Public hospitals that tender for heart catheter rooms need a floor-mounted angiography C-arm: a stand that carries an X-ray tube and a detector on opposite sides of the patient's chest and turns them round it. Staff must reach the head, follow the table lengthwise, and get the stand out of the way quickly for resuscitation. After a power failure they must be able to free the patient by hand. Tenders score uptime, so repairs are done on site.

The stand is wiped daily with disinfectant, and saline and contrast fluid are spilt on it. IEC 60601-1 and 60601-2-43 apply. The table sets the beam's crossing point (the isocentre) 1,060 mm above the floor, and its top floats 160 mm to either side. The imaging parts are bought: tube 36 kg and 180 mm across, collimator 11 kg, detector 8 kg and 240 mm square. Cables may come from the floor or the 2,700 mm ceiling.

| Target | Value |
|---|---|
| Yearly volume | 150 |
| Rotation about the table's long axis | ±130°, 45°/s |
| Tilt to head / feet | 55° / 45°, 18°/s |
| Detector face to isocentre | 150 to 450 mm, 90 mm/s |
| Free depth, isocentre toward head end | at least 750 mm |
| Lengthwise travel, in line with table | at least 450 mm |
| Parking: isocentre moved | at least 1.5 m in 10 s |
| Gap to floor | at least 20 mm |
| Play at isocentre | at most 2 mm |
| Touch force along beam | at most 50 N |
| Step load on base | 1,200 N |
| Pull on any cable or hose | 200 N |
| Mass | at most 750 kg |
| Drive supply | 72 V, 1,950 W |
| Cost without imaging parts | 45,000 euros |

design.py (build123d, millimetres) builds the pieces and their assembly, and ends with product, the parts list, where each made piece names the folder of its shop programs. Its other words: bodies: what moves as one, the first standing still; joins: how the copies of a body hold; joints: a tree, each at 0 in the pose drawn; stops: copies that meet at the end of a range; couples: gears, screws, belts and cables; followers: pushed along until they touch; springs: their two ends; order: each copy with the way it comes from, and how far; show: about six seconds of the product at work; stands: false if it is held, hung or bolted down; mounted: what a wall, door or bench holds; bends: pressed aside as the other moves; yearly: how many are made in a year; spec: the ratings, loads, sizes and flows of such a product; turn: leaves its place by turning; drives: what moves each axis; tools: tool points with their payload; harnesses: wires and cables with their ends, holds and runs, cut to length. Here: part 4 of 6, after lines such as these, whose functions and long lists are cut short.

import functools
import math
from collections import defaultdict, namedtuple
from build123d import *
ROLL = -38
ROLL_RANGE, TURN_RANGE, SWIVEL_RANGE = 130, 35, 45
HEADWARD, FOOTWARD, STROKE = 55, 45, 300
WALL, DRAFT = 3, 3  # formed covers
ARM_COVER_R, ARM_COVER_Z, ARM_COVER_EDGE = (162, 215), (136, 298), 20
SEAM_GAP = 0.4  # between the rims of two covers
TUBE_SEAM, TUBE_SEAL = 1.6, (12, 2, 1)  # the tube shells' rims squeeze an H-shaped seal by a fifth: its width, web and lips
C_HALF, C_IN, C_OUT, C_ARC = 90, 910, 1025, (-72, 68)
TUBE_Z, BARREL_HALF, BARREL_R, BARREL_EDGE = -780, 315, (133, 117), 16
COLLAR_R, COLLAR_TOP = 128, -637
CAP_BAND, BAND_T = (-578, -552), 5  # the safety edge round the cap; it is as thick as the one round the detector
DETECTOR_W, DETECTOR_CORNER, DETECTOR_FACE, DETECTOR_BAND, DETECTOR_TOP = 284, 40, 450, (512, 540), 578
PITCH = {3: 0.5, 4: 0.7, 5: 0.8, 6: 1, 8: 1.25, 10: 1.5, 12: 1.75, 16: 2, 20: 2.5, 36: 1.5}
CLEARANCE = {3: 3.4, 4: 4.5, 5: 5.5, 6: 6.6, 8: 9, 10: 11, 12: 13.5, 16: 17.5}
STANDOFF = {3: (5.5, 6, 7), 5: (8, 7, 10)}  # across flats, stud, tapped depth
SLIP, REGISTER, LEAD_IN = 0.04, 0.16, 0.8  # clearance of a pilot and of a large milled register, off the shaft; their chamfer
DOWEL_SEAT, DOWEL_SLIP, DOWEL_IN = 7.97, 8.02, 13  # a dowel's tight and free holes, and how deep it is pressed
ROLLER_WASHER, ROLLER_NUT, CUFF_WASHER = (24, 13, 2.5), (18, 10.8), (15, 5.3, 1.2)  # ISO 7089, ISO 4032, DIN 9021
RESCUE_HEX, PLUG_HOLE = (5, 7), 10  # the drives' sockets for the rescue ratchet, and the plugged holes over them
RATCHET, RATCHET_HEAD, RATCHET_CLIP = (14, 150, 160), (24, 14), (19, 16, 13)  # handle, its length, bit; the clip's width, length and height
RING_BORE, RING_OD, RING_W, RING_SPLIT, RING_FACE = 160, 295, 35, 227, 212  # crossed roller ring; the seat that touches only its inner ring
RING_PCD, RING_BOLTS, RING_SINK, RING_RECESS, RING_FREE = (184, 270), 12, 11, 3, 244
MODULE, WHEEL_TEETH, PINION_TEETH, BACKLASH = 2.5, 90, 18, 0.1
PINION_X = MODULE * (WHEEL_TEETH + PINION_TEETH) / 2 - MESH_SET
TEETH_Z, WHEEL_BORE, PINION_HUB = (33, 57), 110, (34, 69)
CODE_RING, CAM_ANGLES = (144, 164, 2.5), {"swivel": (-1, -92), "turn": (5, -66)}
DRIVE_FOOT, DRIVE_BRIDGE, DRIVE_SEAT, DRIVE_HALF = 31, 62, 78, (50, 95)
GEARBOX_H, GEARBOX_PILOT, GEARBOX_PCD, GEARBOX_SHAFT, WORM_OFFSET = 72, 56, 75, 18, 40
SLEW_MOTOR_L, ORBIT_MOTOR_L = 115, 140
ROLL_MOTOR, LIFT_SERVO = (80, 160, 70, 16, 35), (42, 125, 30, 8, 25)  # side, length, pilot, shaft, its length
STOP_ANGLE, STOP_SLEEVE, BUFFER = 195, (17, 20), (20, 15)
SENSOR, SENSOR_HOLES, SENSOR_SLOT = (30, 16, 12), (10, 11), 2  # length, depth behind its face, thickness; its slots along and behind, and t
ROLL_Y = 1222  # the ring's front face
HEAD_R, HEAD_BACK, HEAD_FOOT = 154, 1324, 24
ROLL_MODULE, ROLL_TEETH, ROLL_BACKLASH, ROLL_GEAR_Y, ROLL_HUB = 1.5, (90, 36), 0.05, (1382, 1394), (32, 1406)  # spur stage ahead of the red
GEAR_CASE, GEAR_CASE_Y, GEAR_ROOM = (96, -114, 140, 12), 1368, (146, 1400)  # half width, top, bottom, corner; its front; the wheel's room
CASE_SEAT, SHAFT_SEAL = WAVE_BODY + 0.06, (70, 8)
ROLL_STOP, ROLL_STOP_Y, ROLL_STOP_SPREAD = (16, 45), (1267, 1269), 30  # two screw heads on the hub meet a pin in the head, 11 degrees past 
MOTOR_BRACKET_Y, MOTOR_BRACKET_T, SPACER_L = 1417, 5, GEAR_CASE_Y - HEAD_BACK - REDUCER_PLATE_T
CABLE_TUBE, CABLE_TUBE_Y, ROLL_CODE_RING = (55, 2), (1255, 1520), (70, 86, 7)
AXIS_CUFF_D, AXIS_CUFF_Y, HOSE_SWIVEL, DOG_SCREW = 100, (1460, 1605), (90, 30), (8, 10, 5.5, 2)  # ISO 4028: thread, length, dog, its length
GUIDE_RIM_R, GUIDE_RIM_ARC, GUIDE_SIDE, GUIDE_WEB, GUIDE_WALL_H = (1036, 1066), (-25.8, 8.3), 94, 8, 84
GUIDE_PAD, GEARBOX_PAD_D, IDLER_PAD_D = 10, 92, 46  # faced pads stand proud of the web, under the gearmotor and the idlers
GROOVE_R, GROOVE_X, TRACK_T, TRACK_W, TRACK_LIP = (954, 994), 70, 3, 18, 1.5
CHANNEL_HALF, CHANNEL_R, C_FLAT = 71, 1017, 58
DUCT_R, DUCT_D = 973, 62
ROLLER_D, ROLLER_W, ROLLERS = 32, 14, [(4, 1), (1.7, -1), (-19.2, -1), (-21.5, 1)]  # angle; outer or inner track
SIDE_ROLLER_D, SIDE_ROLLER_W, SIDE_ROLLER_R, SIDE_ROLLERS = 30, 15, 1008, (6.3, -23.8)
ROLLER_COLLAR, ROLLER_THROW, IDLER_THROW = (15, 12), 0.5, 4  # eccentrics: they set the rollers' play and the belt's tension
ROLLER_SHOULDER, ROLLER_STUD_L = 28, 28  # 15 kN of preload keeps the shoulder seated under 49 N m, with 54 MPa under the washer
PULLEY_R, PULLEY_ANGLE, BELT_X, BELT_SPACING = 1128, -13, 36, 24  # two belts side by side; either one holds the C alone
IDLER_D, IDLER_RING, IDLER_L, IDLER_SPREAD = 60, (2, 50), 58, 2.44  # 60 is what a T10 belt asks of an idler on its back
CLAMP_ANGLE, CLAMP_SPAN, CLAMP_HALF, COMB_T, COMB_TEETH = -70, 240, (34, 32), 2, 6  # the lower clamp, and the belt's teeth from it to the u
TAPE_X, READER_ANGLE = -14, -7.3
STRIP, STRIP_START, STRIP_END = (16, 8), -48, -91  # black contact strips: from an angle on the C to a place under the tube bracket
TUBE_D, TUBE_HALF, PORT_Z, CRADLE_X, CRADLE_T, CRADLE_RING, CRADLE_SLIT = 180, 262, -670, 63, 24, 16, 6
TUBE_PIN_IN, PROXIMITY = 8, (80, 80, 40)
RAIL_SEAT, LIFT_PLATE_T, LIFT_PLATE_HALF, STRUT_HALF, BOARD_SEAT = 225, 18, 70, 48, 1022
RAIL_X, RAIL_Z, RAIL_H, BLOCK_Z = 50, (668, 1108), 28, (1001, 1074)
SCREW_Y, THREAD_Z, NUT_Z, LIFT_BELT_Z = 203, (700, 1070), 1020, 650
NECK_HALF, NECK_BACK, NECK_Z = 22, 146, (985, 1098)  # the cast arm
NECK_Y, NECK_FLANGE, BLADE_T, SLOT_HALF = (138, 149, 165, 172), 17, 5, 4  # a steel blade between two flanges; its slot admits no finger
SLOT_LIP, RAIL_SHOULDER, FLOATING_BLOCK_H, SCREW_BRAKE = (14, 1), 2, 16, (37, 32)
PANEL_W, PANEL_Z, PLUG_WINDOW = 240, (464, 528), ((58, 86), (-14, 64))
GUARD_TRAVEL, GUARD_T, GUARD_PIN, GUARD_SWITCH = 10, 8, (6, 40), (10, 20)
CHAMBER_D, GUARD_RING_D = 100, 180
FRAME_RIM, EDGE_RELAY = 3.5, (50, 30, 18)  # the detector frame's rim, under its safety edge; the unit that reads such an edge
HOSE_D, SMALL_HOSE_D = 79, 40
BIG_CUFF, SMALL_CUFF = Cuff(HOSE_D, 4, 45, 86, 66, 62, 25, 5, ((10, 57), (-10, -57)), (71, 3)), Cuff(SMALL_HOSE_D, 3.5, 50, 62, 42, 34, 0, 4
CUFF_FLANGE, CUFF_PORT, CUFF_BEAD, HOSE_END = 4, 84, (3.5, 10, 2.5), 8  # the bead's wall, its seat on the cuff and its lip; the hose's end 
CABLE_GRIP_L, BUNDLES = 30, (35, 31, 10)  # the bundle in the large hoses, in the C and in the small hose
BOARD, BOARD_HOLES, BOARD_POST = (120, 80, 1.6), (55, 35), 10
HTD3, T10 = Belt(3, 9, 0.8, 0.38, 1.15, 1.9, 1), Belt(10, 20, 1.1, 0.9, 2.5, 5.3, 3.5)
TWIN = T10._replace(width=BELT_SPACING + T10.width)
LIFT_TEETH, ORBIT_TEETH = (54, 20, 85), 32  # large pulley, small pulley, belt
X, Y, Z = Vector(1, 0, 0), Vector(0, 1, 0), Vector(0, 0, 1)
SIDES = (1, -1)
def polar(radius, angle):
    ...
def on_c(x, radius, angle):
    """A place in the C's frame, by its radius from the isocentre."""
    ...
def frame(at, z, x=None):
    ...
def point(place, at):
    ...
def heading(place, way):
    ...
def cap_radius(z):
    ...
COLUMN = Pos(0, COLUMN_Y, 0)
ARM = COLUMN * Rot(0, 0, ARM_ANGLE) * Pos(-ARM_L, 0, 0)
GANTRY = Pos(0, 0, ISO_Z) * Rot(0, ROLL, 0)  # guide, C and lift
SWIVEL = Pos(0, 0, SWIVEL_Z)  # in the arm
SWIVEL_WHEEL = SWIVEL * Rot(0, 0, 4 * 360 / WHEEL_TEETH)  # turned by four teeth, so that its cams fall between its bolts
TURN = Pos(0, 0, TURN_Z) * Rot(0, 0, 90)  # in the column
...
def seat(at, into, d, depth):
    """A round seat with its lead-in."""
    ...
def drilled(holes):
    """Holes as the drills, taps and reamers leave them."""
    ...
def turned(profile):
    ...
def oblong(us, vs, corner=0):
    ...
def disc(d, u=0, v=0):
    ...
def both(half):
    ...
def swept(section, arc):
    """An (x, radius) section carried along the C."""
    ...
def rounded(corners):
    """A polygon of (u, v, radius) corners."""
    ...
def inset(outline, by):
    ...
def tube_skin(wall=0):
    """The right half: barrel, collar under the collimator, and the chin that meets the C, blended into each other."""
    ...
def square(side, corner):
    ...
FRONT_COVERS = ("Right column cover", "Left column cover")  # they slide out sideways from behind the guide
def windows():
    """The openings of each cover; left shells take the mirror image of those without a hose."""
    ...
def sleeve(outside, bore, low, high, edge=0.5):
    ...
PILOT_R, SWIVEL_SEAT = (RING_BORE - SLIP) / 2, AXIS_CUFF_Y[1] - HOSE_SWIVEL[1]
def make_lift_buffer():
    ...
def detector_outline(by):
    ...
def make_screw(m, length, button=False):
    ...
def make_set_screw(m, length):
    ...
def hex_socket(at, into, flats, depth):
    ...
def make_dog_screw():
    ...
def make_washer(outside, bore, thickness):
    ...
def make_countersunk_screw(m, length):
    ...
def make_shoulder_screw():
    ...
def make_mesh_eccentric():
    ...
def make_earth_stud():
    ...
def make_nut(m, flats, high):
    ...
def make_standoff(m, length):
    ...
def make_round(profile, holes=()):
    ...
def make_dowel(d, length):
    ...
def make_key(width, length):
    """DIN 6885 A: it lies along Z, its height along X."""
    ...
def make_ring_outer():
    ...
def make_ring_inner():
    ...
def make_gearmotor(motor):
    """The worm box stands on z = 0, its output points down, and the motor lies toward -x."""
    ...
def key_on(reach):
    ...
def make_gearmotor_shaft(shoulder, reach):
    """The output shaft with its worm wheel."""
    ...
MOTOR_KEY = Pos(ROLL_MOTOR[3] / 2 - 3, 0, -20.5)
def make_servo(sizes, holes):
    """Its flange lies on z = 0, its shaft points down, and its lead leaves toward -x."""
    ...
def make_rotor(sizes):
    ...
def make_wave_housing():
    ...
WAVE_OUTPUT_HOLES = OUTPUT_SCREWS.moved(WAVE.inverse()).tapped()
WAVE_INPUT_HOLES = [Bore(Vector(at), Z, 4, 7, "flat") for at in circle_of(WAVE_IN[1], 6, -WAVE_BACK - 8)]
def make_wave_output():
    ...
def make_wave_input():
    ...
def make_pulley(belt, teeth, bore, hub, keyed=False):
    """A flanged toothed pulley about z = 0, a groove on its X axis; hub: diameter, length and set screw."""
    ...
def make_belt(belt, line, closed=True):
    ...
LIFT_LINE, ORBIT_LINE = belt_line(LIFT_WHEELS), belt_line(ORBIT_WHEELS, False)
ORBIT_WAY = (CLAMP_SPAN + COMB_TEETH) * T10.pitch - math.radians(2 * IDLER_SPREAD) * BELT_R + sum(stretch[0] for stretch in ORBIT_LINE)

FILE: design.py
ORBIT_BELT_L = T10.pitch * math.floor(ORBIT_WAY / T10.pitch)  # the rest is its pretension, 0.14%: more would overload the gearmotor's shaft


def make_orbit_belt():
    """The open belt where it lies on the C; it is drawn on under the loop that travels along it"""
    high, low = (a + s * math.degrees(COMB_TEETH / 2 * T10.pitch / BELT_R) for a, s in zip(CLAMP_ANGLES, SIDES))
    return make_belt(T10, [(math.radians(high - low) * BELT_R, lambda t, h: Vector(polar(BELT_R + h, low + (high - low) * t)), True)], False)


def make_orbit_loop():
    """The same belt where it lifts off the C, round the idlers and the pulley."""
    with BuildPart() as loop:
        add(make_belt(T10, ORBIT_LINE, False))
        rod((0, 0, -TWIN.width), Z, 2 * (BELT_R + T10.back + 0.05), 2 * TWIN.width, Mode.SUBTRACT)
    return loop.part.solids().sort_by(SortBy.VOLUME)[-1]


def make_sensor():
    with BuildPart() as sensor:
        with BuildSketch():
            add(oblong(both(SENSOR[0] / 2), (0, SENSOR[1]), 1.5))
            with Locations(*[at[:2] for at in SENSOR_SCREWS.seats]):
                SlotCenterToCenter(SENSOR_SLOT, CLEARANCE[3], rotation=90, mode=Mode.SUBTRACT)
        extrude(amount=SENSOR[2])
    return sensor.part


def make_clip(d):
    """A lined P-clip; the bundle runs along Y."""
    with BuildPart() as clip:
        rod((0, -6, d / 2 + 2), Y, d + 3.6, 12)
        block((0, clip_screw(d).seats[0][0] + 6), both(6), (0, 2))
        rod((0, -6, d / 2 + 2), Y, d - 0.1, 12, Mode.SUBTRACT)
        drilled(clip_screw(d).clear())
    return clip.part


def make_arc_strip(section, arc):
    with BuildPart() as strip:
        add(swept(section, arc))
    return strip.part


def make_contact_strip():
    """It follows the C's rim, and runs on flat under the tube bracket."""
    width, high = STRIP
    with BuildPart() as strip:
        with BuildSketch(Plane.YZ):
            with BuildLine():
                arcs = [CenterArc((0, 0), C_OUT + h, STRIP_START, C_ARC[0] - STRIP_START) for h in (0, high)]
                Polyline(arcs[0] @ 1, *(tuple(point(TUBE_BRACKET, (0, STRIP_END, -h)))[1:] for h in (0, high)), arcs[1] @ 1)
                Line(arcs[0] @ 0, arcs[1] @ 0)
            make_face()
        extrude(amount=width / 2, both=True)
        fillet(strip.edges().filter_by(lambda e: e.length > 2 * width and math.hypot((e @ 0).Y, (e @ 0).Z) > C_OUT + high / 2), high / 2)
    return strip.part


def rail_section(play):
    """Size 15, its foot on y = 0 and its head toward -y."""
    half = [(7.5, 0), (7.5, -6.8), (5.5, -8.7), (5.5, -10.2), (7.5, -12), (7.5, -14.2 - play), (6.7, -15 - play)]
    return rounded([(x + play, y, 0) for x, y in half] + [(-x - play, y, 0) for x, y in half[::-1]])


def make_rail():
    with BuildPart() as rail:
        extrude(rail_section(0), amount=RAIL_Z[1] - RAIL_Z[0])
        drilled(RAIL_SCREWS._replace(seats=RAIL_SCREWS.seats[:7]).moved(Pos(-RAIL_X, -RAIL_SEAT, -RAIL_Z[0])).clear())
    return rail.part


BLOCK_HOLES = [Bore(Vector(u * 13, -RAIL_H, v * 13), Y, 4, 5, "flat") for u in SIDES for v in SIDES]


def make_rail_block():
    with BuildPart() as carriage:
        block(both(17), (-RAIL_H, -4.3), both(19.7))
        block(both(16.5), (1.2 - RAIL_H, -4.3), both(30.7))  # end caps and seals
        extrude(rail_section(0.05), amount=40, both=True, mode=Mode.SUBTRACT)
        drilled(BLOCK_HOLES)
    return carriage.part


def make_ball_screw():
    top = THREAD_Z[1] - THREAD_Z[0]
    with BuildPart() as screw:
        add(turned([(0, -56), (4.99, -56, 0.5), (4.99, -36), (6, -36), (6, 0), (8, 0), (8, top), (5, top), (5, top + 11, 0.5), (3.99, top + 11), (3.99, top + 40, 0.5), (0, top + 40)]))
        block((3, 6), both(5), (top + 14, top + 40), Mode.SUBTRACT)  # flat for the brake's hub
        block((4, 6), both(5), (-56, -37), Mode.SUBTRACT)  # flat for the set screw
        hex_socket(Z * -56, Z, *RESCUE_HEX)
    return screw.part


def make_ball_nut():
    with BuildPart() as nut:
        add(turned([(8.05, -10), (24, -10), (24, 0), (13.98, 0), (13.98, 40, LEAD_IN), (8.05, 40)]))
        block(both(30), both(20), both(50), Mode.INTERSECT)
        drilled(NUT_SCREWS.moved(Pos(0, -SCREW_Y, -NUT_Z)).clear())
    return nut.part


def make_screw_brake():
    side, high = SCREW_BRAKE
    with BuildPart() as brake:
        extrude(square(side, 3), amount=high)
        rod((0, 0, 0), Z, 12, high - 4, Mode.SUBTRACT)
        rod((0, 0, 3), Z, 26, 12, Mode.SUBTRACT)
        drilled(BRAKE_SCREWS.moved(Pos(0, -SCREW_Y, -BRAKE_Z)).clear())
    return brake.part


def make_brake_hub():
    with BuildPart() as hub:
        add(turned(sleeve(25.8, 8, 3.1, 14.9)))
        block((3.02, 5), both(4), (3.1, 14.9))
    return hub.part


def make_slot_lip():
    """It reaches from the slot's middle outward, and gives way where the blade stands."""
    with BuildPart() as lip:
        block((SEAM_GAP / 2, SLOT_LIP[0]), both(SLOT_LIP[1] / 2), (NECK_Z[0] - STROKE - 2, NECK_Z[1] + 2))
        block((0, BLADE_T / 2 + 0.05), both(SLOT_LIP[1]), (NECK_Z[0], NECK_Z[1] + 2), Mode.SUBTRACT)
    return lip.part


def make_guard_switch():
    d, high = GUARD_SWITCH
    return make_round([(0, -8), (3, -8, 0.5), (3, 0), (d / 2, 0), (d / 2, high, 0.5), (2.05, high), (2.05, 4), (0, 4)])


def make_guard_plunger():
    return make_round([(0, GUARD_SWITCH[1] - 5), (2, GUARD_SWITCH[1] - 5), (2, GUARD_PIN[1] - GUARD_T, 0.5), (0, GUARD_PIN[1] - GUARD_T)])


def make_proximity_switch():
    with BuildPart() as switch:
        extrude(oblong(both(PROXIMITY[0] / 2), both(PROXIMITY[1] / 2), 6), amount=PROXIMITY[2])
        drilled(PROXIMITY_SCREWS.clear())
    return switch.part


def make_cap_band():
    low, high = CAP_BAND
    return make_round([(cap_radius(low), low), (cap_radius(low) + BAND_T, low, 2), (cap_radius(high) + BAND_T, high, 2), (cap_radius(high), high)])

def make_detector_band():
    low, top = DETECTOR_BAND
    with BuildPart() as band:
        extrude(Plane.XY.offset(low - 2) * detector_outline(FRAME_RIM + BAND_T), amount=top - low + 2)
        fillet(band.edges().filter_by(Plane.XY), 3)
        extrude(detector_outline(FRAME_RIM), amount=top, mode=Mode.SUBTRACT)
    return band.part


def make_edge_relay():
    with BuildPart() as relay:
        extrude(oblong(both(EDGE_RELAY[0] / 2), both(EDGE_RELAY[1] / 2), 2), amount=EDGE_RELAY[2])
        drilled(RELAY_SCREWS.clear())
    return relay.part


@functools.cache
def tube_seals():
    """The seam's two lengths of seal, the shorter one first: over the chin, and round the barrel."""
    (width, web, lip), seam = TUBE_SEAL, Plane.YZ.to_local_coords(tube_skin().faces().sort_by(Axis.X)[0])
    inside, (plane, opening, _) = WALL + width / 2 * math.tan(math.radians(DRAFT)), windows()["Right tube shell"][0]
    with BuildPart(mode=Mode.PRIVATE) as seal:
        for outer, inner, across in ((-lip, 0, width), (0, inside, web), (inside, inside + lip, width)):
            with BuildSketch(Plane.YZ):
                add(inset(seam, outer))
                add(inset(seam, inner), mode=Mode.SUBTRACT)
            extrude(amount=across / 2, both=True)
        block(both(width), both(2 * COLLAR_R), (COLLAR_TOP, 0), Mode.SUBTRACT)
        extrude(plane * opening.face(), amount=width, both=True, mode=Mode.SUBTRACT)
    return seal.part.solids().sort_by(SortBy.VOLUME)[-2:]


def make_lock_ring(cuff):
    """It is sprung open over the hose, and closes in a corrugation until its ends butt."""
    return make_round(sleeve(cuff.bore + 2 * cuff.wall - 0.4, cuff.lock[0], 0, cuff.lock[1], 0.2))


def make_hose_swivel():
    (outside, length), (bore, rib) = HOSE_SWIVEL, BIG_CUFF.lock
    return make_round(sleeve(outside, HOSE_D, 0, length) + [(HOSE_D / 2, (length + rib) / 2 + 4), (bore / 2, (length + rib) / 2), (bore / 2, (length - rib) / 2), (HOSE_D / 2, (length - rib) / 2)])


def make_ratchet():
    """Its handle lies along Z and its bit along X."""
    (d, length, bit), (head, thick) = RATCHET, RATCHET_HEAD
    with BuildPart() as ratchet:
        add(turned([(0, 0), (4, 0), (4, 40), (d / 2, 50), (d / 2, length, 2), (0, length)]))
        rod(X * -thick / 2, X, head, thick)
        with BuildSketch(Plane.YZ.offset(thick / 2)):
            RegularPolygon(RESCUE_HEX[0] / 2, 6, major_radius=False)
        extrude(amount=bit)
    return ratchet.part


def make_ratchet_clip():
    width, length, centre = RATCHET_CLIP
    with BuildPart() as clip:
        with BuildSketch():
            Circle(RATCHET[0] / 2 + 1.3)
            add(oblong(both(width / 2), (centre - 2, centre)))
            add(oblong(both(2), (0, centre)))
            Circle(RATCHET[0] / 2, mode=Mode.SUBTRACT)
            add(oblong(both(RATCHET[0] / 2 - 0.5), (-centre, 0)), mode=Mode.SUBTRACT)
        extrude(amount=length)
    return clip.part


def make_plug(head, grip):
    with BuildPart() as plug:
        add(turned([(0, -7), (4.5, -7), (5.6, -grip), (4.95, -grip), (4.95, 0), (0, 0)]))
        extrude(head, amount=2, dir=Z, taper=30)
    return plug.part


TUBE_HOLES = COLLIMATOR_SCREWS.tapped(14) + TUBE_POSTS[1][0].tapped() + TUBE_POSTS[-1][0].tapped() + PROXIMITY_SCREWS.moved(*PROXIMITY_FRAMES).tapped() + earth_holes("X-ray tube")
TUBE_SOCKETS = {"anode": (36, -34, 44), "cathode": (-36, -34, 44), "stator": (0, -16, 20), "flow": (13, -62, 18), "return": (-13, -62, 18)}  # x, angle, boss


def tube_socket(name, out=12):
    x, angle, _ = TUBE_SOCKETS[name]
    return on_c(x, TUBE_D / 2 + out, angle) + Z * TUBE_Z, on_c(0, 1, angle)


HV_PLUGS, HV_PLUG_H = [frame(*tube_socket(pole)).location for pole in ("anode", "cathode")], 24


def make_hv_plug():
    """The insulating candle, its ring nut and the cable's sleeve."""
    return make_round([(0, -80), (14, -80, 2), (14, -11), (18, -11, 1), (18, 0), (21, 0), (21, 10, 1), (11, 10), (9, HV_PLUG_H), (0, HV_PLUG_H)])


def make_tube():
    """The lead-lined housing, with its beam port, two high-voltage wells, stator socket and coolant unions."""
    r = TUBE_D / 2 - 0.02
    with BuildPart() as tube:
        ends = [(r - 12, TUBE_HALF, 4), (r - 12, TUBE_HALF - 22), (r, TUBE_HALF - 22, 4)]
        add(turned([(0, TUBE_HALF), *ends, *[(p[0], -p[1], *p[2:]) for p in ends[::-1]], (0, -TUBE_HALF)]).moved(frame((0, 0, TUBE_Z), X).location))
        block(both(55), both(60), (TUBE_Z, PORT_Z))
        extrude(Plane.XY.offset(PORT_Z) * oblong(both(55), both(95), 12), amount=-14)
        seat((0, 0, PORT_Z), -Z, 60, 12)
        for name, (_, _, boss) in TUBE_SOCKETS.items():
            at, out = tube_socket(name)
            rod(at, -out, boss, 25)
        for place in HV_PLUGS:
            add(turned([(0, -82), (14.1, -82), (14.1, -14), (18, -14), (18, 0), (0, 0)]).moved(place), mode=Mode.SUBTRACT)
        rod(EARTHS["X-ray tube"][0].position, -Y, 14, 10)
        for place in (TUBE_BRACKET * cradle * TUBE_PIN for cradle in CRADLES):  # its locating holes
            rod(place.position, heading(place, -Z), DOWEL_SLIP, TUBE_PIN_IN + 1, Mode.SUBTRACT)
        drilled(TUBE_HOLES)
    return tube.part


COLLIMATOR_SOCKET = Vector(0, 76, PORT_Z + 18)
COLLIMATOR_HOLES = guard_holes("collimator")[0] + RELAY_SCREWS.moved(EDGE_RELAYS["collimator"]).tapped()


def make_collimator():
    deck = GUARDS["collimator"].place.position.Z
    with BuildPart() as collimator:
        extrude(Plane.XY.offset(PORT_Z) * oblong(both(55), both(95), 12), amount=10)
        rod((0, 0, PORT_Z), -Z, 60 - SLIP, 5)
        extrude(Plane.XY.offset(PORT_Z + 10) * oblong(both(90), both(70), 25), amount=deck - PORT_Z - 10)
        rod((0, 0, deck), Z, CHAMBER_D, GUARD_PIN[1])  # dose chamber
        rod((0, 0, deck), Z, CHAMBER_D + 14, GUARD_PIN[1] - GUARD_T - GUARD_TRAVEL)  # its foot ends the guard's travel
        rod(COLLIMATOR_SOCKET, -Y, 14, 8)
        extrude(Plane.XY.offset(deck + GUARD_PIN[1]) * square(60, 5), amount=-4, mode=Mode.SUBTRACT)
        drilled(COLLIMATOR_SCREWS.clear() + COLLIMATOR_HOLES)
    return collimator.part


PANEL_SOCKETS = [Vector(72, y, PANEL_Z[1] + 4) for y in (6, 44)]


def make_panel():
    with BuildPart() as panel:
        extrude(Plane.XY.offset(PANEL_Z[0]) * square(PANEL_W, 22), amount=PANEL_Z[1] - PANEL_Z[0])
        extrude(Plane.XY.offset(PANEL_Z[0]) * square(177, 2), amount=1, mode=Mode.SUBTRACT)  # the active field, behind its grid
        for at in PANEL_SOCKETS:
            rod(at, -Z, 18, 5)
        drilled(PANEL_SCREWS.tapped())
    return panel.part


def make_stop_pin():
    d, high = BUFFER
    return make_round([(0, -8), (4, -8, 0.5), (4, 0), (d / 2, 0), (d / 2, high, 2), (0, high)])


def make_roller_stud():
    with BuildPart() as stud:
        add(turned([(0, -ROLLER_STUD_L), (6, -ROLLER_STUD_L, 1), (6, 0), (ROLLER_SHOULDER / 2, 0), (ROLLER_SHOULDER / 2, 4), (11, 4), (11, 4.9), (9, 4.9),
                    (9, ROLLER_W + 5.1), (12, ROLLER_W + 5.1), (12, ROLLER_W + 6.4), (0, ROLLER_W + 6.4)]))
        rod((0, ROLLER_THROW, 0), -Z, ROLLER_COLLAR[0] - SLIP, ROLLER_COLLAR[1] - 1)
        with BuildSketch(Plane.XY.offset(-ROLLER_STUD_L)):
            RegularPolygon(3, 6, major_radius=False)
        extrude(amount=6, mode=Mode.SUBTRACT)
    return stud.part


def make_idler_core():
    """It is swung about its screw by its flats."""
    low, high = IDLER_RING
    with BuildPart() as core:
        add(turned([(0, 0), (17, 0), (17, low - 0.1), (14, low - 0.1), (14, high + 0.1), (17, high + 0.1), (17, IDLER_L), (0, IDLER_L)]))
        for s in SIDES:
            block(both(20), (s * 15, s * 20), (high, IDLER_L), Mode.SUBTRACT)
        rod((IDLER_THROW, 0, 0), Z, 10.4, IDLER_L, Mode.SUBTRACT)
    return core.part


def make_spool(bore, journal, flange, low, high, length):
    """The fixed part of a roller: its ring runs between low and high."""
    return make_round([(bore / 2, 0, 0.3), (flange / 2, 0), (flange / 2, low - 0.1), (journal / 2, low - 0.1), (journal / 2, high + 0.1), (flange / 2, high + 0.1), (flange / 2, length), (bore / 2, length, 0.3)])


def make_lock_nut():
    with BuildPart() as nut:
        add(turned([(6, 0), (8.5, 0), (11, 1.4), (11, 4), (6, 4)]))
        with PolarLocations(11, 4):
            Box(4, 3, 10, mode=Mode.SUBTRACT)
    return nut.part


def make_base_socket():
    """It looks outward under the disc; the cabinet's cable comes up beside it from the floor duct, with an angled plug."""
    with BuildPart() as socket:
        extrude(square(25, 2), amount=3)
        rod((0, 0, -6), Z, 19.8, 15)
        rod((0, 0, 9), Z, 22, 17)
        rod((0, 0, 26), -Z, 19, 14, Mode.SUBTRACT)
        drilled(SOCKET_SCREWS.clear())
    return socket.part


# ================================================================ parts list
IVORY, IVORY_PAINT, PRIMER = "#e9e7de plastic", "#e9e7de paint", "grey paint"
PIECES, SHAPES = {}, {}


def made(material, finish, *names):
    for name in names:
        PIECES[name] = {"folder": name.lower().replace(" ", "_"), "material": material, "finish": finish}


def xyz(v):
    return [round(c, 4) for c in Vector(v)]


def tapped(holes):
    return [{"male": False, "d": h.d, "pitch": PITCH[h.d], "from": xyz(h.at), "to": xyz(h.at + h.into * h.depth)} for h in holes]


def stud(d, length):
    return [{"male": True, "d": d, "pitch": PITCH[d], "from": [0, 0, 0], "to": [0, 0, -length]}]


def buy(name, sold_as, shape, finish=None, grams=None, threads=None, material=None):
    details = {"finish": finish, "grams": grams, "threads": threads, "material": material}
    PIECES[name], SHAPES[name] = {"bought": sold_as, **{key: value for key, value in details.items() if value}}, shape
    return name


def buy_pulley(name, series, belt, teeth, bore, hub, grams, keyed=False):
    holes = [Bore(Vector(hub[0] / 2, 0, set_screw_height(belt, hub)), -X, hub[2], (hub[0] - bore) / 2, "tap")]
    buy(name, f"toothed pulley {series}, {teeth} teeth, bore {bore}", lambda: make_pulley(belt, teeth, bore, hub, keyed), "aluminium", grams, tapped(holes))


def set_screw_height(belt, hub):
    return belt.width / 2 + 2.5 + hub[1] / 2


made("ABS V0", IVORY, "Base disc half", "Arm cover", "Arm nose cover", *FRONT_COVERS, "Column rear cover", "Service cover", "Column cap", "Collimator cap", "Detector housing", "Detector lid", "Ceiling rose",
     *(f"{side} {name}" for name in ("guide cover", "tube shell", "lift shell", "slide shell") for side in ("Right", "Left")))
made("foam", "#e4e2da plastic", "Head pad", "Step ring")
made("ABS V0", IVORY, "Hose cuff", "Small hose cuff", "Ceiling cuff", "Cuff bead", "Small cuff bead")
made("aluminium 6061-T6", IVORY_PAINT, "Axis cuff")
made("aluminium 6061-T6", "black anodised aluminium", "Groove wiper")
made("ductile iron", PRIMER, "Pedestal", "Floor arm", "Column", "Column head")
made("aluminium A356", "aluminium", "Guide body", "Lift bracket", "Detector arm")
made("aluminium A356", IVORY_PAINT, "Tube bracket")
made("aluminium 6063-T6", IVORY_PAINT, "C profile")
made("aluminium 6061-T6", "aluminium", "Drive bracket", "Motor spacer", "Sensor collar", "Right cheek", "Left cheek", "Belt clamp", "Tube cradle", "Saddle", "Nut block",
     "Fixed bearing block", "Floating bearing block", "Reducer plate", "Gear case", "Detector guard ring", "Collimator guard ring")
made("stainless steel 304", "steel", "Cable tube")
made("aluminium 6061-T6", "#b9bbc0 paint", "Detector frame")
made("alloy steel 42CrMo4", "blackened steel", "Slew pinion", "Rotation pinion", "Rotation wheel", "Detector neck")
made("steel C45", "blackened steel", "Slew wheel", "Rotation hub", "Stop sleeve")
made("mild steel S235", "#55545a paint", "Floor plate")
made("mild steel S235", "zinc steel", "Arm deck", "Column foot", "Motor bracket", "Lift motor plate", "Switch flag", "Ceiling plate", "Cuff plate")
made("stainless spring steel 301", "steel", "Inner track", "Outer track", "Side track")
made("spring steel", "steel", "Belt comb", "Guard spring")
made("mild steel S235", "steel", "Cheek shim", "Reducer shim")
made("FR4", "green plastic", "Axis board")

SLEW_SHAFT, ORBIT_SHAFT = (DRIVE_SEAT - PINION_HUB[1], 44), (BELT_X + GUIDE_PAD - TWIN.width / 2 - 2.5, 82)  # shoulder, reach
ORBIT_HUB, SCREW_HUB, LIFT_HUB = (40, 12, 5), (20, 6, 3), (16, 6, 3)
RING, REDUCER, BALL_SCREW, GUIDEWAY = "crossed roller bearing 160 x 295 x 35, through holes in both rings, sealed, moment rating above 4.2 kN m", "strain wave reducer size 50, high torque 688 N m, hollow shaft, 160:1", "ball screw 16 x 5 with flanged nut", "profile rail 15 with two blocks"
buy("Ring outer", RING, make_ring_outer, "steel", 6700)
buy("Ring inner", RING, make_ring_inner, "steel", 4700)
for axis, sold_as, length, shaft, grams in (("Slew", "servo worm gearmotor 72 V 200 W, 400:1, backlash under 3 arcmin, with brake, encoder and hand-release slip clutch set to 110 N m", SLEW_MOTOR_L, SLEW_SHAFT, 3900),
                                            ("Orbit", "servo worm gearmotor 72 V 400 W, 50:1, with brake, encoder and hand-winding socket", ORBIT_MOTOR_L, ORBIT_SHAFT, 4100)):
    buy(f"{axis} gearmotor", sold_as, functools.partial(make_gearmotor, length), "dark grey paint", grams, tapped(GEARBOX_SCREWS.tapped()))
    buy(f"{axis} gearmotor shaft", sold_as, functools.partial(make_gearmotor_shaft, *shaft), "steel", 850)
for axis, sold_as, sizes, holes, grams in (("Rotation", "servomotor 72 V 1000 W with brake, encoder and hand-winding socket", ROLL_MOTOR, ROLL_MOTOR_SCREWS._replace(m=6).moved(Pos(0, -ROLL_SPAN, -MOTOR_BRACKET_Y)).clear(), (3050, 850)),
                                           ("Lift", "servomotor 72 V 150 W with brake and encoder", LIFT_SERVO, LIFT_MOTOR_SCREWS.tapped(), (700, 170))):
    buy(f"{axis} motor", sold_as, functools.partial(make_servo, sizes, holes), "black paint", grams[0], tapped(h for h in holes if h.kind == "tap"))
    buy(f"{axis} rotor", sold_as, functools.partial(make_rotor, sizes), "steel", grams[1])
buy("Reducer housing", REDUCER, make_wave_housing, "steel", 9800)
buy("Reducer output", REDUCER, make_wave_output, "steel", 3100, tapped(WAVE_OUTPUT_HOLES))
buy("Reducer input", REDUCER, make_wave_input, "steel", 800, tapped(WAVE_INPUT_HOLES))
buy_pulley("Screw pulley", "HTD 3M-9", HTD3, LIFT_TEETH[0], 10, SCREW_HUB, 75)
buy_pulley("Lift motor pulley", "HTD 3M-9", HTD3, LIFT_TEETH[1], LIFT_SERVO[3], LIFT_HUB, 9)
buy_pulley("Orbit pulley", "for two belts T10-20", TWIN, ORBIT_TEETH, GEARBOX_SHAFT, ORBIT_HUB, 1010, True)
buy("Lift belt", "toothed belt HTD 255-3M-9", lambda: make_belt(HTD3, LIFT_LINE), "black rubber", 6, material="rubber")
# Each of the two belts is one length; its loop travels along the C, so it is drawn apart from the rest
ORBIT_BELT = f"open toothed belt 20 T10, polyurethane with steel cords, {ORBIT_BELT_L} long"
buy("Orbit belt", ORBIT_BELT, make_orbit_belt, "#d8d6cc plastic", 225, material="TPU")
buy("Orbit belt loop", ORBIT_BELT, make_orbit_loop, "#d8d6cc plastic", 30, material="TPU")
buy("Key", "parallel key DIN 6885 A 6 x 6 x 32", lambda: make_key(6, 32), "steel", 9)
buy("Motor key", "parallel key DIN 6885 A 5 x 5 x 25", lambda: make_key(5, 25), "steel", 5)
buy("Stop pin", "steel stop pin 20 x 15 with polyurethane jacket and M8 stud", make_stop_pin, "black rubber", 30, stud(8, 8), "steel")
buy("Lid plug", "oblong rubber plug 12 x 22 for a 10 mm hole", lambda: make_plug(oblong(both(6), both(11), 2), 4), "black rubber", 1, material="rubber")
for name in ("Guide plug", "Lift plug", "Rescue plug"):
    buy(name, "rubber blanking plug for a 10 mm hole", lambda: make_plug(disc(18), WALL), "#c9c7be plastic", 1, material="rubber")
buy("Rescue ratchet", "reversible ratchet with hexagon bit 5 x 160", make_ratchet, "chrome", 170, material="steel")
buy("Ratchet clip", "self-adhesive tool clip for 14 mm", make_ratchet_clip, IVORY, 2, material="PA6")
SAFETY_EDGE = "self-adhesive capacitive safety edge {} x {}, range 60 mm, with break contacts under a soft skin"
buy("Cap band", SAFETY_EDGE.format(CAP_BAND[1] - CAP_BAND[0], BAND_T), make_cap_band, "#b9bbc0 plastic", 90, material="rubber")
buy("Detector band", SAFETY_EDGE.format(DETECTOR_BAND[1] - DETECTOR_BAND[0] + 2, BAND_T), make_detector_band, "#b9bbc0 plastic", 130, material="rubber")
buy("Edge relay", "relay unit for a capacitive safety edge, 24 V, 10 ms, break contact and approach output, with terminals", make_edge_relay, "yellow plastic", 40)
for k, name in enumerate(("Chin seal", "Barrel seal")):
    buy(name, f"EPDM H-profile 12 x 5 for 3 mm panels, {(320, 510)[k]} long", lambda k=k: tube_seals()[k], "#dddbd2 plastic", (12, 19)[k], material="rubber")
for name, cuff in (("Hose lock ring", BIG_CUFF), ("Small lock ring", SMALL_CUFF)):
    buy(name, f"split lock ring for a {cuff.bore} mm corrugated hose", functools.partial(make_lock_ring, cuff), "grey plastic", cuff.bore // 14, material="PA6")
buy("Slot lip", "self-adhesive sealing lip 14 x 1", make_slot_lip, "light grey plastic", 7, material="rubber")
buy("Column seal", "V-ring seal for a 295 mm shaft, NBR", lambda: make_round([(RING_OD / 2 + r, z) for r, z in ((0, 3), (2, 3), (8, 0), (10, 0), (4, 3.5), (6, 3.5), (6, 9), (0, 9))]), "black rubber", 45, material="rubber")  # as stretched on
buy("Shaft seal", "rotary shaft seal 55 x 70 x 8, type A, nbr", lambda: make_round(sleeve(SHAFT_SEAL[0], CABLE_TUBE[0], 0, SHAFT_SEAL[1])), "black rubber", 20, material="rubber")
buy("Hose swivel", "swivel end ring 90 x 30 for a 79 mm corrugated hose, with a sprung locking rib", make_hose_swivel, IVORY, 55, material="PA6")
for name, outside, bundle, grams in (("Cable grip", DUCT_D, BUNDLES[0], 110), ("Cable grip", DUCT_D, BUNDLES[1], 110), ("Cuff grip", HOSE_D + 0.5, BUNDLES[0], 170), ("Cuff grip", SMALL_HOSE_D + 0.5, BUNDLES[2], 50)):
    buy(f"{name} {bundle}", f"split expanding cable grip {outside} x {CABLE_GRIP_L} for a {bundle} mm bundle", functools.partial(make_round, sleeve(outside, bundle + 0.5, 0, CABLE_GRIP_L, 3)), "black rubber", grams, material="rubber")
buy("Earth stud", "earth stud M5 with serrated collar", make_earth_stud, "brass", 5, stud(5, 8) + [{"male": True, "d": 5, "pitch": PITCH[5], "from": [0, 0, 4], "to": [0, 0, 12]}], "brass")
buy("Nut M5", "ISO4032 M5", lambda: make_nut(5, 8, 4.7))
buy("Mesh eccentric", "eccentric adjusting pin 8 / 12, throw 0.5", make_mesh_eccentric, "steel", 45)
buy("Rotation stop", "ISO2338 16x45", lambda: make_dowel(*ROLL_STOP))
buy("Track keeper", "steel spacer sleeve 10 x 5.3 x 34", lambda: make_round(sleeve(10, 5.3, TRACK_T, GROOVE_R[1] - GROOVE_R[0] - TRACK_T)), "steel", 15)
for m, length in (SIDE_SCREWS[1][:2], KEEPER_SCREWS[0][:2], CUFF_PLATE_POSTS[2][:2]):
    buy(f"Countersunk screw M{m}x{length}", f"ISO10642 M{m}x{length}", functools.partial(make_countersunk_screw, m, length), "zinc steel")
buy("Shoulder screw", "shoulder screw 6 x 40, M5, ISO 7379, 12.9", make_shoulder_screw, "blackened steel", 13, stud(5, 9.5))
GUARD_UNIT = "plunger safety switch 24 V 1 A, positive-opening contact, 11 mm stroke, spring return, solder tags"
buy("Guard switch", GUARD_UNIT, make_guard_switch, "red plastic", 10, stud(6, 8))
buy("Guard plunger", GUARD_UNIT, make_guard_plunger, "steel", 2)
buy("Proximity switch", "capacitive proximity switch 24 V, range 60 mm, break contact, with terminals", make_proximity_switch, "black plastic", 250)
BRAKE_UNIT = "spring-applied brake 24 V 6 W, 0.4 N m, with RS-485 shaft encoder"
buy("Screw brake", BRAKE_UNIT, make_screw_brake, "black paint", 200)
buy("Screw brake hub", BRAKE_UNIT, make_brake_hub, "steel", 25)
buy("Lift buffer", "self-adhesive rubber buffer 16 x 10 x 10", make_lift_buffer, "black rubber", 2, material="rubber")
buy("Roller stud", "eccentric stud track roller bearing 32 x 14, M12 x 1.5, with spacer", make_roller_stud, "steel", 70, [{"male": True, "d": 12, "pitch": 1.5, "from": [0, 0, 1 - ROLLER_COLLAR[1]], "to": [0, 0, -ROLLER_STUD_L]}])
buy("Roller nut", "ISO4032 M12x1.5", lambda: make_nut(12, *ROLLER_NUT))
buy("Roller washer", "ISO7089 M12", lambda: make_washer(*ROLLER_WASHER))
buy("Cuff washer", "large washer DIN 9021 5.3 x 15 x 1.2", lambda: make_washer(*CUFF_WASHER), "zinc steel", 1.5, material="steel")
buy("Dog screw", "set screw with short dog point M8 x 10, DIN 915", make_dog_screw, "blackened steel", 2.5, stud(DOG_SCREW[0], DOG_SCREW[1] - DOG_SCREW[3]), "steel")
buy("Roller ring", "eccentric stud track roller bearing 32 x 14, M12 x 1.5, with spacer", lambda: make_round(sleeve(ROLLER_D - SLIP, 18.1, 5, 5 + ROLLER_W)), "steel", 50)
buy("Side roller core", "yoke track roller bearing 10 x 30 x 15", lambda: make_spool(10, 18, 23, 1, SIDE_ROLLER_W - 1, SIDE_ROLLER_W), "steel", 22)
buy("Side roller ring", "yoke track roller bearing 10 x 30 x 15", lambda: make_round(sleeve(SIDE_ROLLER_D - SLIP, 18.1, 1, SIDE_ROLLER_W - 1)), "steel", 42)
buy("Idler core", "eccentric belt idler 60 x 48 with ball bearings", make_idler_core, "steel", 270)
buy("Idler ring", "eccentric belt idler 60 x 48 with ball bearings", lambda: make_round(sleeve(IDLER_D - SLIP, 28.1, *IDLER_RING)), "aluminium", 280)
for number, bore, outside in ((6001, 12, 28), (6000, 10, 26)):
    buy(f"Bearing {number} outer", f"BEARING {number}", functools.partial(make_round, sleeve(outside, bore + 5.6, 0, 8, 0.3)))
    buy(f"Bearing {number} inner", f"BEARING {number}", functools.partial(make_round, sleeve(bore + 5.1, bore, 0, 8, 0.1)))
buy("Rail", GUIDEWAY, make_rail, "steel", 640)
buy("Rail block", GUIDEWAY, make_rail_block, "steel", 180, tapped(BLOCK_HOLES))
buy("Ball screw", BALL_SCREW, make_ball_screw, "steel", 600, [{"male": True, "d": 12, "pitch": 1, "from": [0, 0, -22], "to": [0, 0, -36]}])
buy("Ball nut", BALL_SCREW, make_ball_nut, "steel", 190)
buy("Lock nut", "slotted lock nut M12 x 1, self-locking", make_lock_nut, "steel", 7, [{"male": False, "d": 12, "pitch": 1, "from": [0, 0, 0], "to": [0, 0, 4]}])
buy("Nut M4", "ISO4032 M4", lambda: make_nut(4, 7, 3.2))
buy("Dowel", "ISO2338 8x28", lambda: make_dowel(8, 28))
buy("Roller pin", "ISO2338 10x70", lambda: make_dowel(10, 70))
buy("Slew code ring", "magnetic code ring 144 x 164", lambda: make_round(sleeve(CODE_RING[1], CODE_RING[0], 0, CODE_RING[2], 0.2)), "black plastic", 70)
buy("Rotation code ring", "magnetic code ring {} x {}".format(*ROLL_CODE_RING), lambda: make_round(sleeve(ROLL_CODE_RING[1], ROLL_CODE_RING[0], 0, ROLL_CODE_RING[2], 0.2)), "black plastic", 70)
buy("Code tape", "self-adhesive magnetic code tape 10 x 1.7", lambda: make_arc_strip(oblong(both(5), (CHANNEL_R, CHANNEL_R + 1.7)), (READER_ANGLE - FOOTWARD - 2, READER_ANGLE + HEADWARD + 2)), "grey plastic", 110, material="rubber")
buy("Contact strip", "self-adhesive safety contact strip 16 x 8, 24 V, with a chain of break contacts", make_contact_strip, "black rubber", 80, material="rubber")
buy("Position reader", "absolute magnetic read head 24 V, RS-485, with lead", make_sensor, "blue plastic", 20)
buy("Limit switch", "inductive limit switch 24 V, range 2 mm, with lead", make_sensor, "yellow plastic", 20)
buy("Base socket", "M23 hybrid flange socket, 5 pins of 28 A, 4 for signals and a screened data insert, with leads", make_base_socket, "nickel", 60)
buy("X-ray tube", "X-ray tube assembly 125 kV 80 kW, water-cooled", make_tube, "light grey paint", 36000,
    tapped(TUBE_HOLES + [Bore(place.position, heading(place, -Z), 36, 14, "tap") for place in HV_PLUGS]))
buy("High-voltage plug", "field-fitted miniature high-voltage cable plug 75 kV, 3 pins, with ring nut M36 x 1.5", make_hv_plug, "nickel", 220, stud(36, 11))
buy("Collimator", "motorised collimator 24 V with dose chamber", make_collimator, "dark grey paint", 11000, tapped(COLLIMATOR_HOLES))
buy("Detector panel", "flat panel detector 177 x 177, 24 V, with grid", make_panel, "dark grey paint", 8000, tapped(PANEL_SCREWS.tapped()))

# ================================================================ assembly, in the order of fitting
PLACES, BODIES, JOINS, JOINTS, COUPLES = defaultdict(list), defaultdict(list, ground=[]), [], [], []
HOLDS, LUGS, SPRINGS, FOLLOWERS, HERE = defaultdict(list), defaultdict(list), [], [], Location()

class Link(namedtuple("Link", "body origin")):
    """A body, and the frame in which its pieces are placed. Most methods return steps of the order."""

    def at(self, place, body=None):
        return Link(body or self.body, self.origin * place)

    def copy(self, name, place=HERE):
        PLACES[name].append(self.origin * place)
        BODIES[self.body].append(last(name))
        return last(name)

    def bring(self, copies, way=None, travel=0):
        return [{"put": copies, **({"from": xyz(heading(self.origin, way)), "travel": travel} if way else {})}]

    def put(self, name, way=None, travel=0, places=(HERE,), join=None):
        copies = [self.copy(name, place) for place in places]
        JOINS.extend([copy, last(join[0]), join[1]] for copy in copies if join)
        return self.bring(copies, way, travel)

    def lay(self, name, place=HERE, join=None):
        return [{**self.put(name, places=[place], join=join)[0], "in_place": "wound"}]

    def drive_in(self, name, screws, travel):
        by_way = defaultdict(list)
        for at, into in screws.each():
            by_way[tuple(xyz(-into))].append(self.copy(name, frame(at, -into).location))
        return [step for way, copies in by_way.items() for step in self.bring(copies, way, travel)]

    def screw(self, *sets, travel=0):
        steps = []
        for screws in sets:
            kind, standard = ("Button screw", "ISO7380") if screws.button else ("Cap screw", "ISO4762")
            size = f"M{screws.m}x{screws.length}"
            name = buy(f"{kind} {size}", f"{standard} {size}", functools.partial(make_screw, screws.m, screws.length, screws.button), "zinc steel" if screws.button else None)
            steps += self.drive_in(name, screws, travel or screws.length + screws.sink + 5)
        return steps

    def stand(self, *sets):
        steps = []
        for studs, length, _ in sets:
            m, length = studs.m, round(length)
            threads = stud(m, studs.length) + tapped([Bore(Z * length, -Z, m, STANDOFF[m][2], "tap")])
            name = buy(f"Standoff M{m}x{length}", f"hexagon standoff M{m} x {length}, male-female", functools.partial(make_standoff, m, length), "zinc steel", threads=threads, material="steel")
            steps += self.drive_in(name, studs, studs.length + 5)
        return steps

    def set_screw(self, m, length, tip, out=X):
        name = buy(f"Set screw M{m}x{length}", f"ISO4026 M{m}x{length}", functools.partial(make_set_screw, m, length))
        return self.drive_in(name, Screws(m, length, [Vector(tip) + out * length], -out, 0), length + 2)

    def sensor(self, name, place):
        return self.at(place).put(name, Z, 15) + self.at(place).screw(SENSOR_SCREWS)

    def board(self, place):
        here = self.at(place)
        return here.stand(BOARD_POSTS) + here.put("Axis board", Z, 60, [Pos(0, 0, BOARD_POST)]) + here.screw(BOARD_POSTS[2])

    def clips(self, piece):
        steps = []
        for d, place in CLIPS[piece]:
            name = buy(f"Cable clip {d}", f"lined P-clip for {d} mm", functools.partial(make_clip, d), "zinc steel", 4 + d // 2)
            steps += self.at(place).put(name, Z, 20) + self.at(place).screw(clip_screw(d))
            HOLDS[piece].append(grip(last(name), self.origin * place, (0, 0, d / 2 + 2), Y))
        return steps

    def earths(self, piece):
        steps = []
        for place in EARTHS[piece]:
            steps += self.at(place).put("Earth stud", Z, 15) + self.at(place).put("Nut M5", Z, 12, [Pos(0, 0, 5)])
            LUGS[piece].append({"on": last("Earth stud"), "by": "ring M5", "at": xyz(point(self.origin * place, Z * 4)), **{word: xyz(heading(self.origin * place, way)) for word, way in (("out", X), ("row", Z))}})
        return steps

    def dowels(self, places, piece):
        return self.put("Dowel", heading(places[0], Z), 20, [place * Pos(0, 0, -DOWEL_IN) for place in places], (piece, "press"))

    def cable_grip(self, bundle, place, piece, kind="Cable grip"):
        steps = self.at(place).put(f"{kind} {bundle}", Z, 90, join=(piece, "press"))  # its screws swell the rubber against the bore
        HOLDS[f"grip in {piece}"].append(grip(last(f"{kind} {bundle}"), self.origin * place, (0, 0, CABLE_GRIP_L / 2), Z))
        return steps

    def cuff(self, name, cuff, bundle):
        return self.put(name, Z, 20) + self.cable_grip(bundle, mouth_of(cuff) * Pos(0, 0, -HOSE_END - CABLE_GRIP_L), name, "Cuff grip")

    def flange_screws(self, seats):
        return self.put("Cuff washer", Z, 10, [Pos(at) for at in seats]) + self.screw(cuff_screws(BIG_CUFF, 16)._replace(seats=seats).moved(Pos(0, 0, CUFF_WASHER[2])))

    def lock_ring(self, name, cuff):
        steps = self.put(name, Z, 10)
        HOLDS[name].append(grip(last(name), self.origin, (0, 0, cuff.lock[1] / 2), Z) | {"after": last(name)})
        return steps

    def edge_relay(self, name):
        return self.at(EDGE_RELAYS[name]).put("Edge relay", Z, 20) + self.at(EDGE_RELAYS[name]).screw(RELAY_SCREWS)

    def guard(self, name):
        """Springs hold a ring against the heads of four pins; a touch lifts or tilts it, and opens a switch."""
        (place, pins, switches), body, fitted = GUARDS[name], f"{name} guard", GUARD_PIN[1] - GUARD_T
        here, moving, steps = self.at(place), self.at(HERE, body), []
        here.slide(body, Pos(0, 0, fitted), GUARD_TRAVEL)
        for k, at in enumerate(switches, len(PLACES["Guard switch"]) + 1):
            steps += here.bring([here.copy("Guard switch", Pos(at)), here.slide(f"plunger {k}", Pos(at), GUARD_TRAVEL).copy("Guard plunger")], Z, 20)
            FOLLOWERS.append({"joint": f"plunger {k}", "between": [last("Guard plunger"), f"{name.capitalize()} guard ring-1"], "toward": -1})
        for at in pins:
            steps += here.put("Guard spring", Z, 40, [Pos(at)])
            SPRINGS.append({"copy": last("Guard spring"), "from": [self.body, xyz(point(here.origin, at))], "to": [body, xyz(point(here.origin, Vector(at) + Z * fitted))]})
        return steps + moving.put(f"{name.capitalize()} guard ring", heading(place, Z), 50) + self.drive_in("Shoulder screw", guard_studs(name)[0], 55)

    def slide(self, name, place, travel):
        """A body that slides on this one, against the Z axis of a place."""
        moving = self.at(place, name)
        JOINTS.append({"name": name, "type": "slide", "on": self.body, "moves": name, "at": xyz(moving.origin.position), "axis": [round(c, 8) for c in heading(moving.origin, -Z)], "range": [0, travel]})
        return moving

    def hinge(self, name, place=HERE, body=None, **more):
        """A body that turns on this one, about the Z axis of a place."""
        moving = self.at(place, body or name)
        JOINTS.append({"name": name, "type": "hinge", "on": self.body, "moves": moving.body, "at": xyz(moving.origin.position), "axis": [round(c, 8) for c in heading(moving.origin, Z)], **more})
        return moving


def last(name):
    return f"{name}-{len(PLACES[name])}"


def grip(copy, place, at, along):
    return {"by": copy, "at": xyz(point(place, at)), "along": xyz(heading(place, along))}


def mouth_of(cuff):
    return Rot(0, cuff.lean, 0) * Pos(0, 0, cuff.length)


def group(name, steps, link, way, travel):
    return [{"group": name, "steps": steps}] + link.bring([f"@{name}"], way, travel)


def slewing_ring(name, lower, upper, span):
    """The ring goes under the upper link; a sleeve on one of its screws meets the lower link's stop pins."""
    lower.hinge(name, body=upper.body, range=list(both(span)))
    stop = min(OUTER_SCREWS.seats, key=lambda at: math.dist(at[:2], polar(RING_PCD[1] / 2, STOP_ANGLE)))
    sleeve_end = Vector(stop) - Z * STOP_SLEEVE[1]
    return (upper.bring([upper.copy("Ring outer"), lower.copy("Ring inner")], -Z, 60) + upper.screw(OUTER_SCREWS._replace(seats=[at for at in OUTER_SCREWS.seats if at != stop]))
            + upper.put("Stop sleeve", -Z, 30, [Pos(sleeve_end)]) + upper.screw(Screws(10, OUTER_SCREWS.length + STOP_SLEEVE[1], [sleeve_end], Z, 0)))


def slewing_drive(name, lower, upper, carrier):
    """The wheel stands with the lower link, and the pinion walks round it."""
    steps = lower.put("Slew wheel", Z, 120) + lower.screw(WHEEL_SCREWS, CAM_SCREWS[name]) + lower.put("Slew code ring", Z, 80, [Pos(0, 0, TEETH_Z[1])], ("Slew wheel", "glue"))
    motor = upper.at(Pos(PINION_X, 0, DRIVE_SEAT))
    shaft = motor.hinge(f"{name} pinion", Rot(0, 0, 180 / PINION_TEETH))
    pinion = shaft.at(Pos(0, 0, -DRIVE_SEAT))
    unit = motor.bring([motor.copy("Slew gearmotor"), shaft.copy("Slew gearmotor shaft")]) + shaft.put("Key", X, 10, [key_on(SLEW_SHAFT[1])]) + pinion.put("Slew pinion", -Z, 50)
    unit += pinion.set_screw(5, 6, (GEARBOX_SHAFT / 2 + 2.5, 0, PINION_HUB[1] - 6)) + upper.put("Drive bracket", -Z, 70) + motor.screw(GEARBOX_SCREWS)
    unit += upper.sensor("Position reader", SLEW_SENSORS[0]) + upper.sensor("Limit switch", SLEW_SENSORS[1])
    COUPLES.append({"follows": shaft.body, "drive": name, "ratio": WHEEL_TEETH / PINION_TEETH, "between": [last("Slew pinion"), last("Slew wheel")]})
    steps += upper.dowels([DRIVE_PIVOT], carrier) + group(f"{name} drive", unit, upper, Z, 130)
    steps += upper.put("Mesh eccentric", Z, 65, [DRIVE_SETTER], (carrier, "glue"))  # retaining compound locks it once the mesh is set
    return steps + upper.screw(DRIVE_SCREWS) + upper.clips("Drive bracket")


GROUND, FLOOR_ARM, UPRIGHT = Link("ground", ARM), Link("arm", ARM), Link("column", COLUMN)
GUIDE, C, SLIDE = Link("guide", GANTRY), Link("c", GANTRY), Link("lift", GANTRY)
DETECTOR_GUARD, COLLIMATOR_GUARD = Link("detector guard", GANTRY), Link("collimator guard", GANTRY)
HAND = {1: "Right", -1: "Left"}


def fit_base():
    steps = GROUND.put("Floor plate") + GROUND.put("Pedestal", Z, 60) + GROUND.screw(PEDESTAL_SCREWS) + GROUND.at(BASE_SOCKET).put("Base socket", Z, 20) + GROUND.at(BASE_SOCKET).screw(SOCKET_SCREWS)
    steps += GROUND.at(SWIVEL).drive_in("Stop pin", STOP_STUDS[SWIVEL_RANGE], 20) + GROUND.stand(DISC_POSTS) + GROUND.put("Step ring", Z, 130, join=("Floor plate", "glue"))
    steps += group("arm", FLOOR_ARM.put("Floor arm") + slewing_ring("swivel", GROUND.at(SWIVEL_WHEEL), FLOOR_ARM.at(SWIVEL), SWIVEL_RANGE), FLOOR_ARM, Z, 80)
    steps += slewing_drive("swivel", GROUND.at(SWIVEL_WHEEL), FLOOR_ARM.at(SWIVEL), "Floor arm") + FLOOR_ARM.board(ARM_BOARD)
    steps += FLOOR_ARM.put("Arm deck", Z, 70) + FLOOR_ARM.screw(DECK_SCREWS) + FLOOR_ARM.at(TURN_ON_ARM).drive_in("Stop pin", STOP_STUDS[TURN_RANGE], 20)
    return steps + FLOOR_ARM.earths("Arm deck") + FLOOR_ARM.clips("Arm deck") + FLOOR_ARM.stand(ARM_POSTS) + FLOOR_ARM.put("Arm nose cover", Z, 180) + FLOOR_ARM.screw(ARM_POSTS[2]._replace(seats=ARM_POSTS[2].seats[4:]))


def fit_column():
    lower, upper = FLOOR_ARM.at(TURN_ON_ARM), UPRIGHT.at(TURN)
    frame_steps = UPRIGHT.put("Column") + UPRIGHT.put("Column foot", -Z, 40) + UPRIGHT.screw(COLUMN_SCREWS) + slewing_ring("turn", lower, upper, TURN_RANGE)
    frame_steps += UPRIGHT.put("Column seal", -Z, 60, [Pos(0, 0, ARM_COVER_Z[1])], ("Ring outer", "press"))  # keeps spills out of the arm
    steps = group("column", frame_steps, UPRIGHT, Z, 80) + slewing_drive("turn", lower, upper, "Column foot")
    steps += UPRIGHT.board(COLUMN_BOARDS[0]) + UPRIGHT.board(COLUMN_BOARDS[1]) + UPRIGHT.earths("Column") + UPRIGHT.clips("Column")
    steps += UPRIGHT.put("Dowel", Z, 20, [Pos(at - Z * 13) for at in HEAD_DOWELS], ("Column", "press"))
    return steps + UPRIGHT.put("Column head", Z, 40) + UPRIGHT.screw(HEAD_SCREWS)


def fit_rotation():
    head, spindle = UPRIGHT.at(HEAD), GUIDE.at(SPINDLE)
    head.hinge("rotation", Pos(0, 0, ROLL_Y), "guide", range=[-ROLL_RANGE - ROLL, ROLL_RANGE - ROLL])
    ring = Pos(0, 0, RING_BACK)
    steps = head.bring([head.copy("Ring outer", ring), spindle.copy("Ring inner", ring)], -Z, 60) + head.at(ring).screw(OUTER_SCREWS)
    steps += UPRIGHT.stand(FRONT_POSTS, UPPER_POSTS) + [step for s in SIDES for step in UPRIGHT.put(f"{HAND[s]} column cover", X * s, 220)]
    steps += UPRIGHT.screw(FRONT_POSTS[2], UPPER_POSTS[2]) + GUIDE.put("Guide body", -Y, 60)
    hub = spindle.put("Rotation hub") + spindle.put("Cable tube", Z, 50, join=("Rotation hub", "glue")) + spindle.screw(ROLL_STOP_SCREWS)
    steps += head.at(ROLL_STOP_PIN).put("Rotation stop", Z, 50, join=("Column head", "press")) + group("hub", hub, spindle, Z, 250) + spindle.screw(HUB_SCREWS)
    wave = head.hinge("wave generator", Pos(0, 0, HEAD_BACK) * Rot(0, 0, 90)).at(Pos(0, 0, -HEAD_BACK))
    reducer = head.put("Reducer plate") + head.bring([head.copy("Reducer housing", WAVE), spindle.copy("Reducer output", WAVE), wave.copy("Reducer input", WAVE)], -Z, 70)
    steps += head.put("Reducer shim", Z, 320) + group("reducer", reducer + head.screw(WAVE_SCREWS), head, Z, 320) + spindle.screw(OUTPUT_SCREWS) + head.screw(PLATE_SCREWS)
    steps += wave.put("Rotation wheel", Z, 230) + wave.screw(GEAR_SCREWS)  # steel teeth all the way from the brake to the C
    motor = head.at(Pos(0, ROLL_SPAN, MOTOR_BRACKET_Y))
    rotor = motor.hinge("rotation rotor", Rot(0, 0, 90 + 180 / ROLL_TEETH[1]))
    pinion = rotor.at(Pos(0, 0, -MOTOR_BRACKET_Y))
    steps += head.put("Motor spacer", Z, 40, [Pos(x, y, GEAR_CASE_Y - SPACER_L) for x, y, _ in SPACER_SCREWS.seats]) + head.put("Gear case", Z, 200)
    steps += head.put("Shaft seal", Z, 150, [Pos(0, 0, MOTOR_BRACKET_Y - SHAFT_SEAL[1])], ("Gear case", "press")) + UPRIGHT.put("Motor bracket", Y, 200) + head.screw(SPACER_SCREWS)
    unit = motor.bring([motor.copy("Rotation motor"), rotor.copy("Rotation rotor")]) + rotor.put("Motor key", X, 10, [MOTOR_KEY])
    unit += pinion.put("Rotation pinion", -Z, 40) + pinion.set_screw(5, 6, (ROLL_MOTOR[3] / 2 + 2, 0, ROLL_HUB[1] - 6))
    steps += group("rotation motor", unit, head, Z, 120) + head.screw(ROLL_MOTOR_SCREWS)
    COUPLES.append({"follows": "wave generator", "drive": "rotation", "ratio": -160, "between": ["Reducer input-1", "Reducer output-1"], "unit": True})
    COUPLES.append({"follows": "rotation rotor", "drive": "wave generator", "ratio": -ROLL_TEETH[0] / ROLL_TEETH[1], "between": ["Rotation pinion-1", "Rotation wheel-1"]})
    collar = spindle.put("Sensor collar") + spindle.put("Rotation code ring", -Z, 15, [Pos(0, 0, BRACKET_BACK + 2)], ("Sensor collar", "glue")) + spindle.screw(COLLAR_SCREWS)
    steps += group("collar", collar, spindle, Z, 200) + spindle.set_screw(5, 6, COLLAR_SET_SCREW, -Y) + head.sensor("Position reader", ROLL_SENSORS[0])
    steps += head.at(ROLL_SENSORS[1]).stand(posts(3, BOARD_POST, [(x, y, -BOARD_POST) for x, y, _ in SENSOR_SCREWS.seats], Z)) + head.sensor("Limit switch", ROLL_SENSORS[1]) + UPRIGHT.clips("Motor bracket")
    dogs = Screws(*DOG_SCREW[:2], [Z * (DOG_SCREW[1] - DOG_SCREW[3])], -Z, 0).moved(*CUFF_DOGS)
    steps += spindle.put("Axis cuff", Z, 120) + spindle.drive_in("Dog screw", dogs, 16) + spindle.cable_grip(BUNDLES[0], Pos(0, 0, CABLE_TUBE_Y[1]), "Axis cuff")
    return steps + spindle.put("Hose swivel", Z, 40, [Pos(0, 0, SWIVEL_SEAT)], ("Axis cuff", "glue"))


def rolls_on(ring, way):
    COUPLES.append({"follows": JOINTS[-1]["name"], "drive": "orbit", "between": [last(ring), way], "friction": True})


def fit_cheek(s):
    name = f"{HAND[s]} cheek"
    steps = GUIDE.put("Dowel", X * s, 20, [frame(at - X * s * 13, X * s).location for at in CHEEK_DOWELS[s]], ("Guide body", "press"))
    steps += GUIDE.put("Cheek shim", X * s, 30, [Pos(min(s * GUIDE_SEAT, s * GUIDE_SIDE), 0, 0)])
    unit = GUIDE.put(name)
    for place, (_, track) in zip(ROLLER_FRAMES[s], ROLLERS):
        here = GUIDE.at(place)
        unit += here.bring([here.copy("Roller stud"), here.hinge(f"roller {len(PLACES['Roller stud'])}").copy("Roller ring")], Z, 30)
        washer = here.at(Pos(0, 0, -ROLLER_COLLAR[1] - ROLLER_WASHER[2]))
        unit += washer.put("Roller washer", -Z, 20) + washer.put("Roller nut", -Z, 20, [Pos(0, 0, -ROLLER_NUT[1])])
        rolls_on("Roller ring", f"{'Outer' if track > 0 else 'Inner'} track-{SIDES.index(s) + 1}")
    for angle, tip in zip(SIDE_ROLLERS, PIN_SCREWS[s]):
        here = GUIDE.at(frame(on_c(s * (C_HALF + SIDE_ROLLER_D / 2), SIDE_ROLLER_R - SIDE_ROLLER_W / 2, angle), on_c(0, 1, angle)).location)
        unit += here.bring([here.copy("Side roller core"), here.hinge(f"side roller {len(PLACES['Side roller core'])}").copy("Side roller ring")], X * s, 35)
        unit += here.put("Roller pin", -Z, 85, [Pos(0, 0, -42)]) + GUIDE.set_screw(5, 8, tip, X * s)
    for place in WIPERS[s]:
        unit += GUIDE.at(place).put("Groove wiper", Z, 20) + GUIDE.at(place).screw(WIPER_SCREWS)
    return steps + group(name.lower(), unit, GUIDE, X * s, 60) + GUIDE.screw(CHEEK_SCREWS[s])
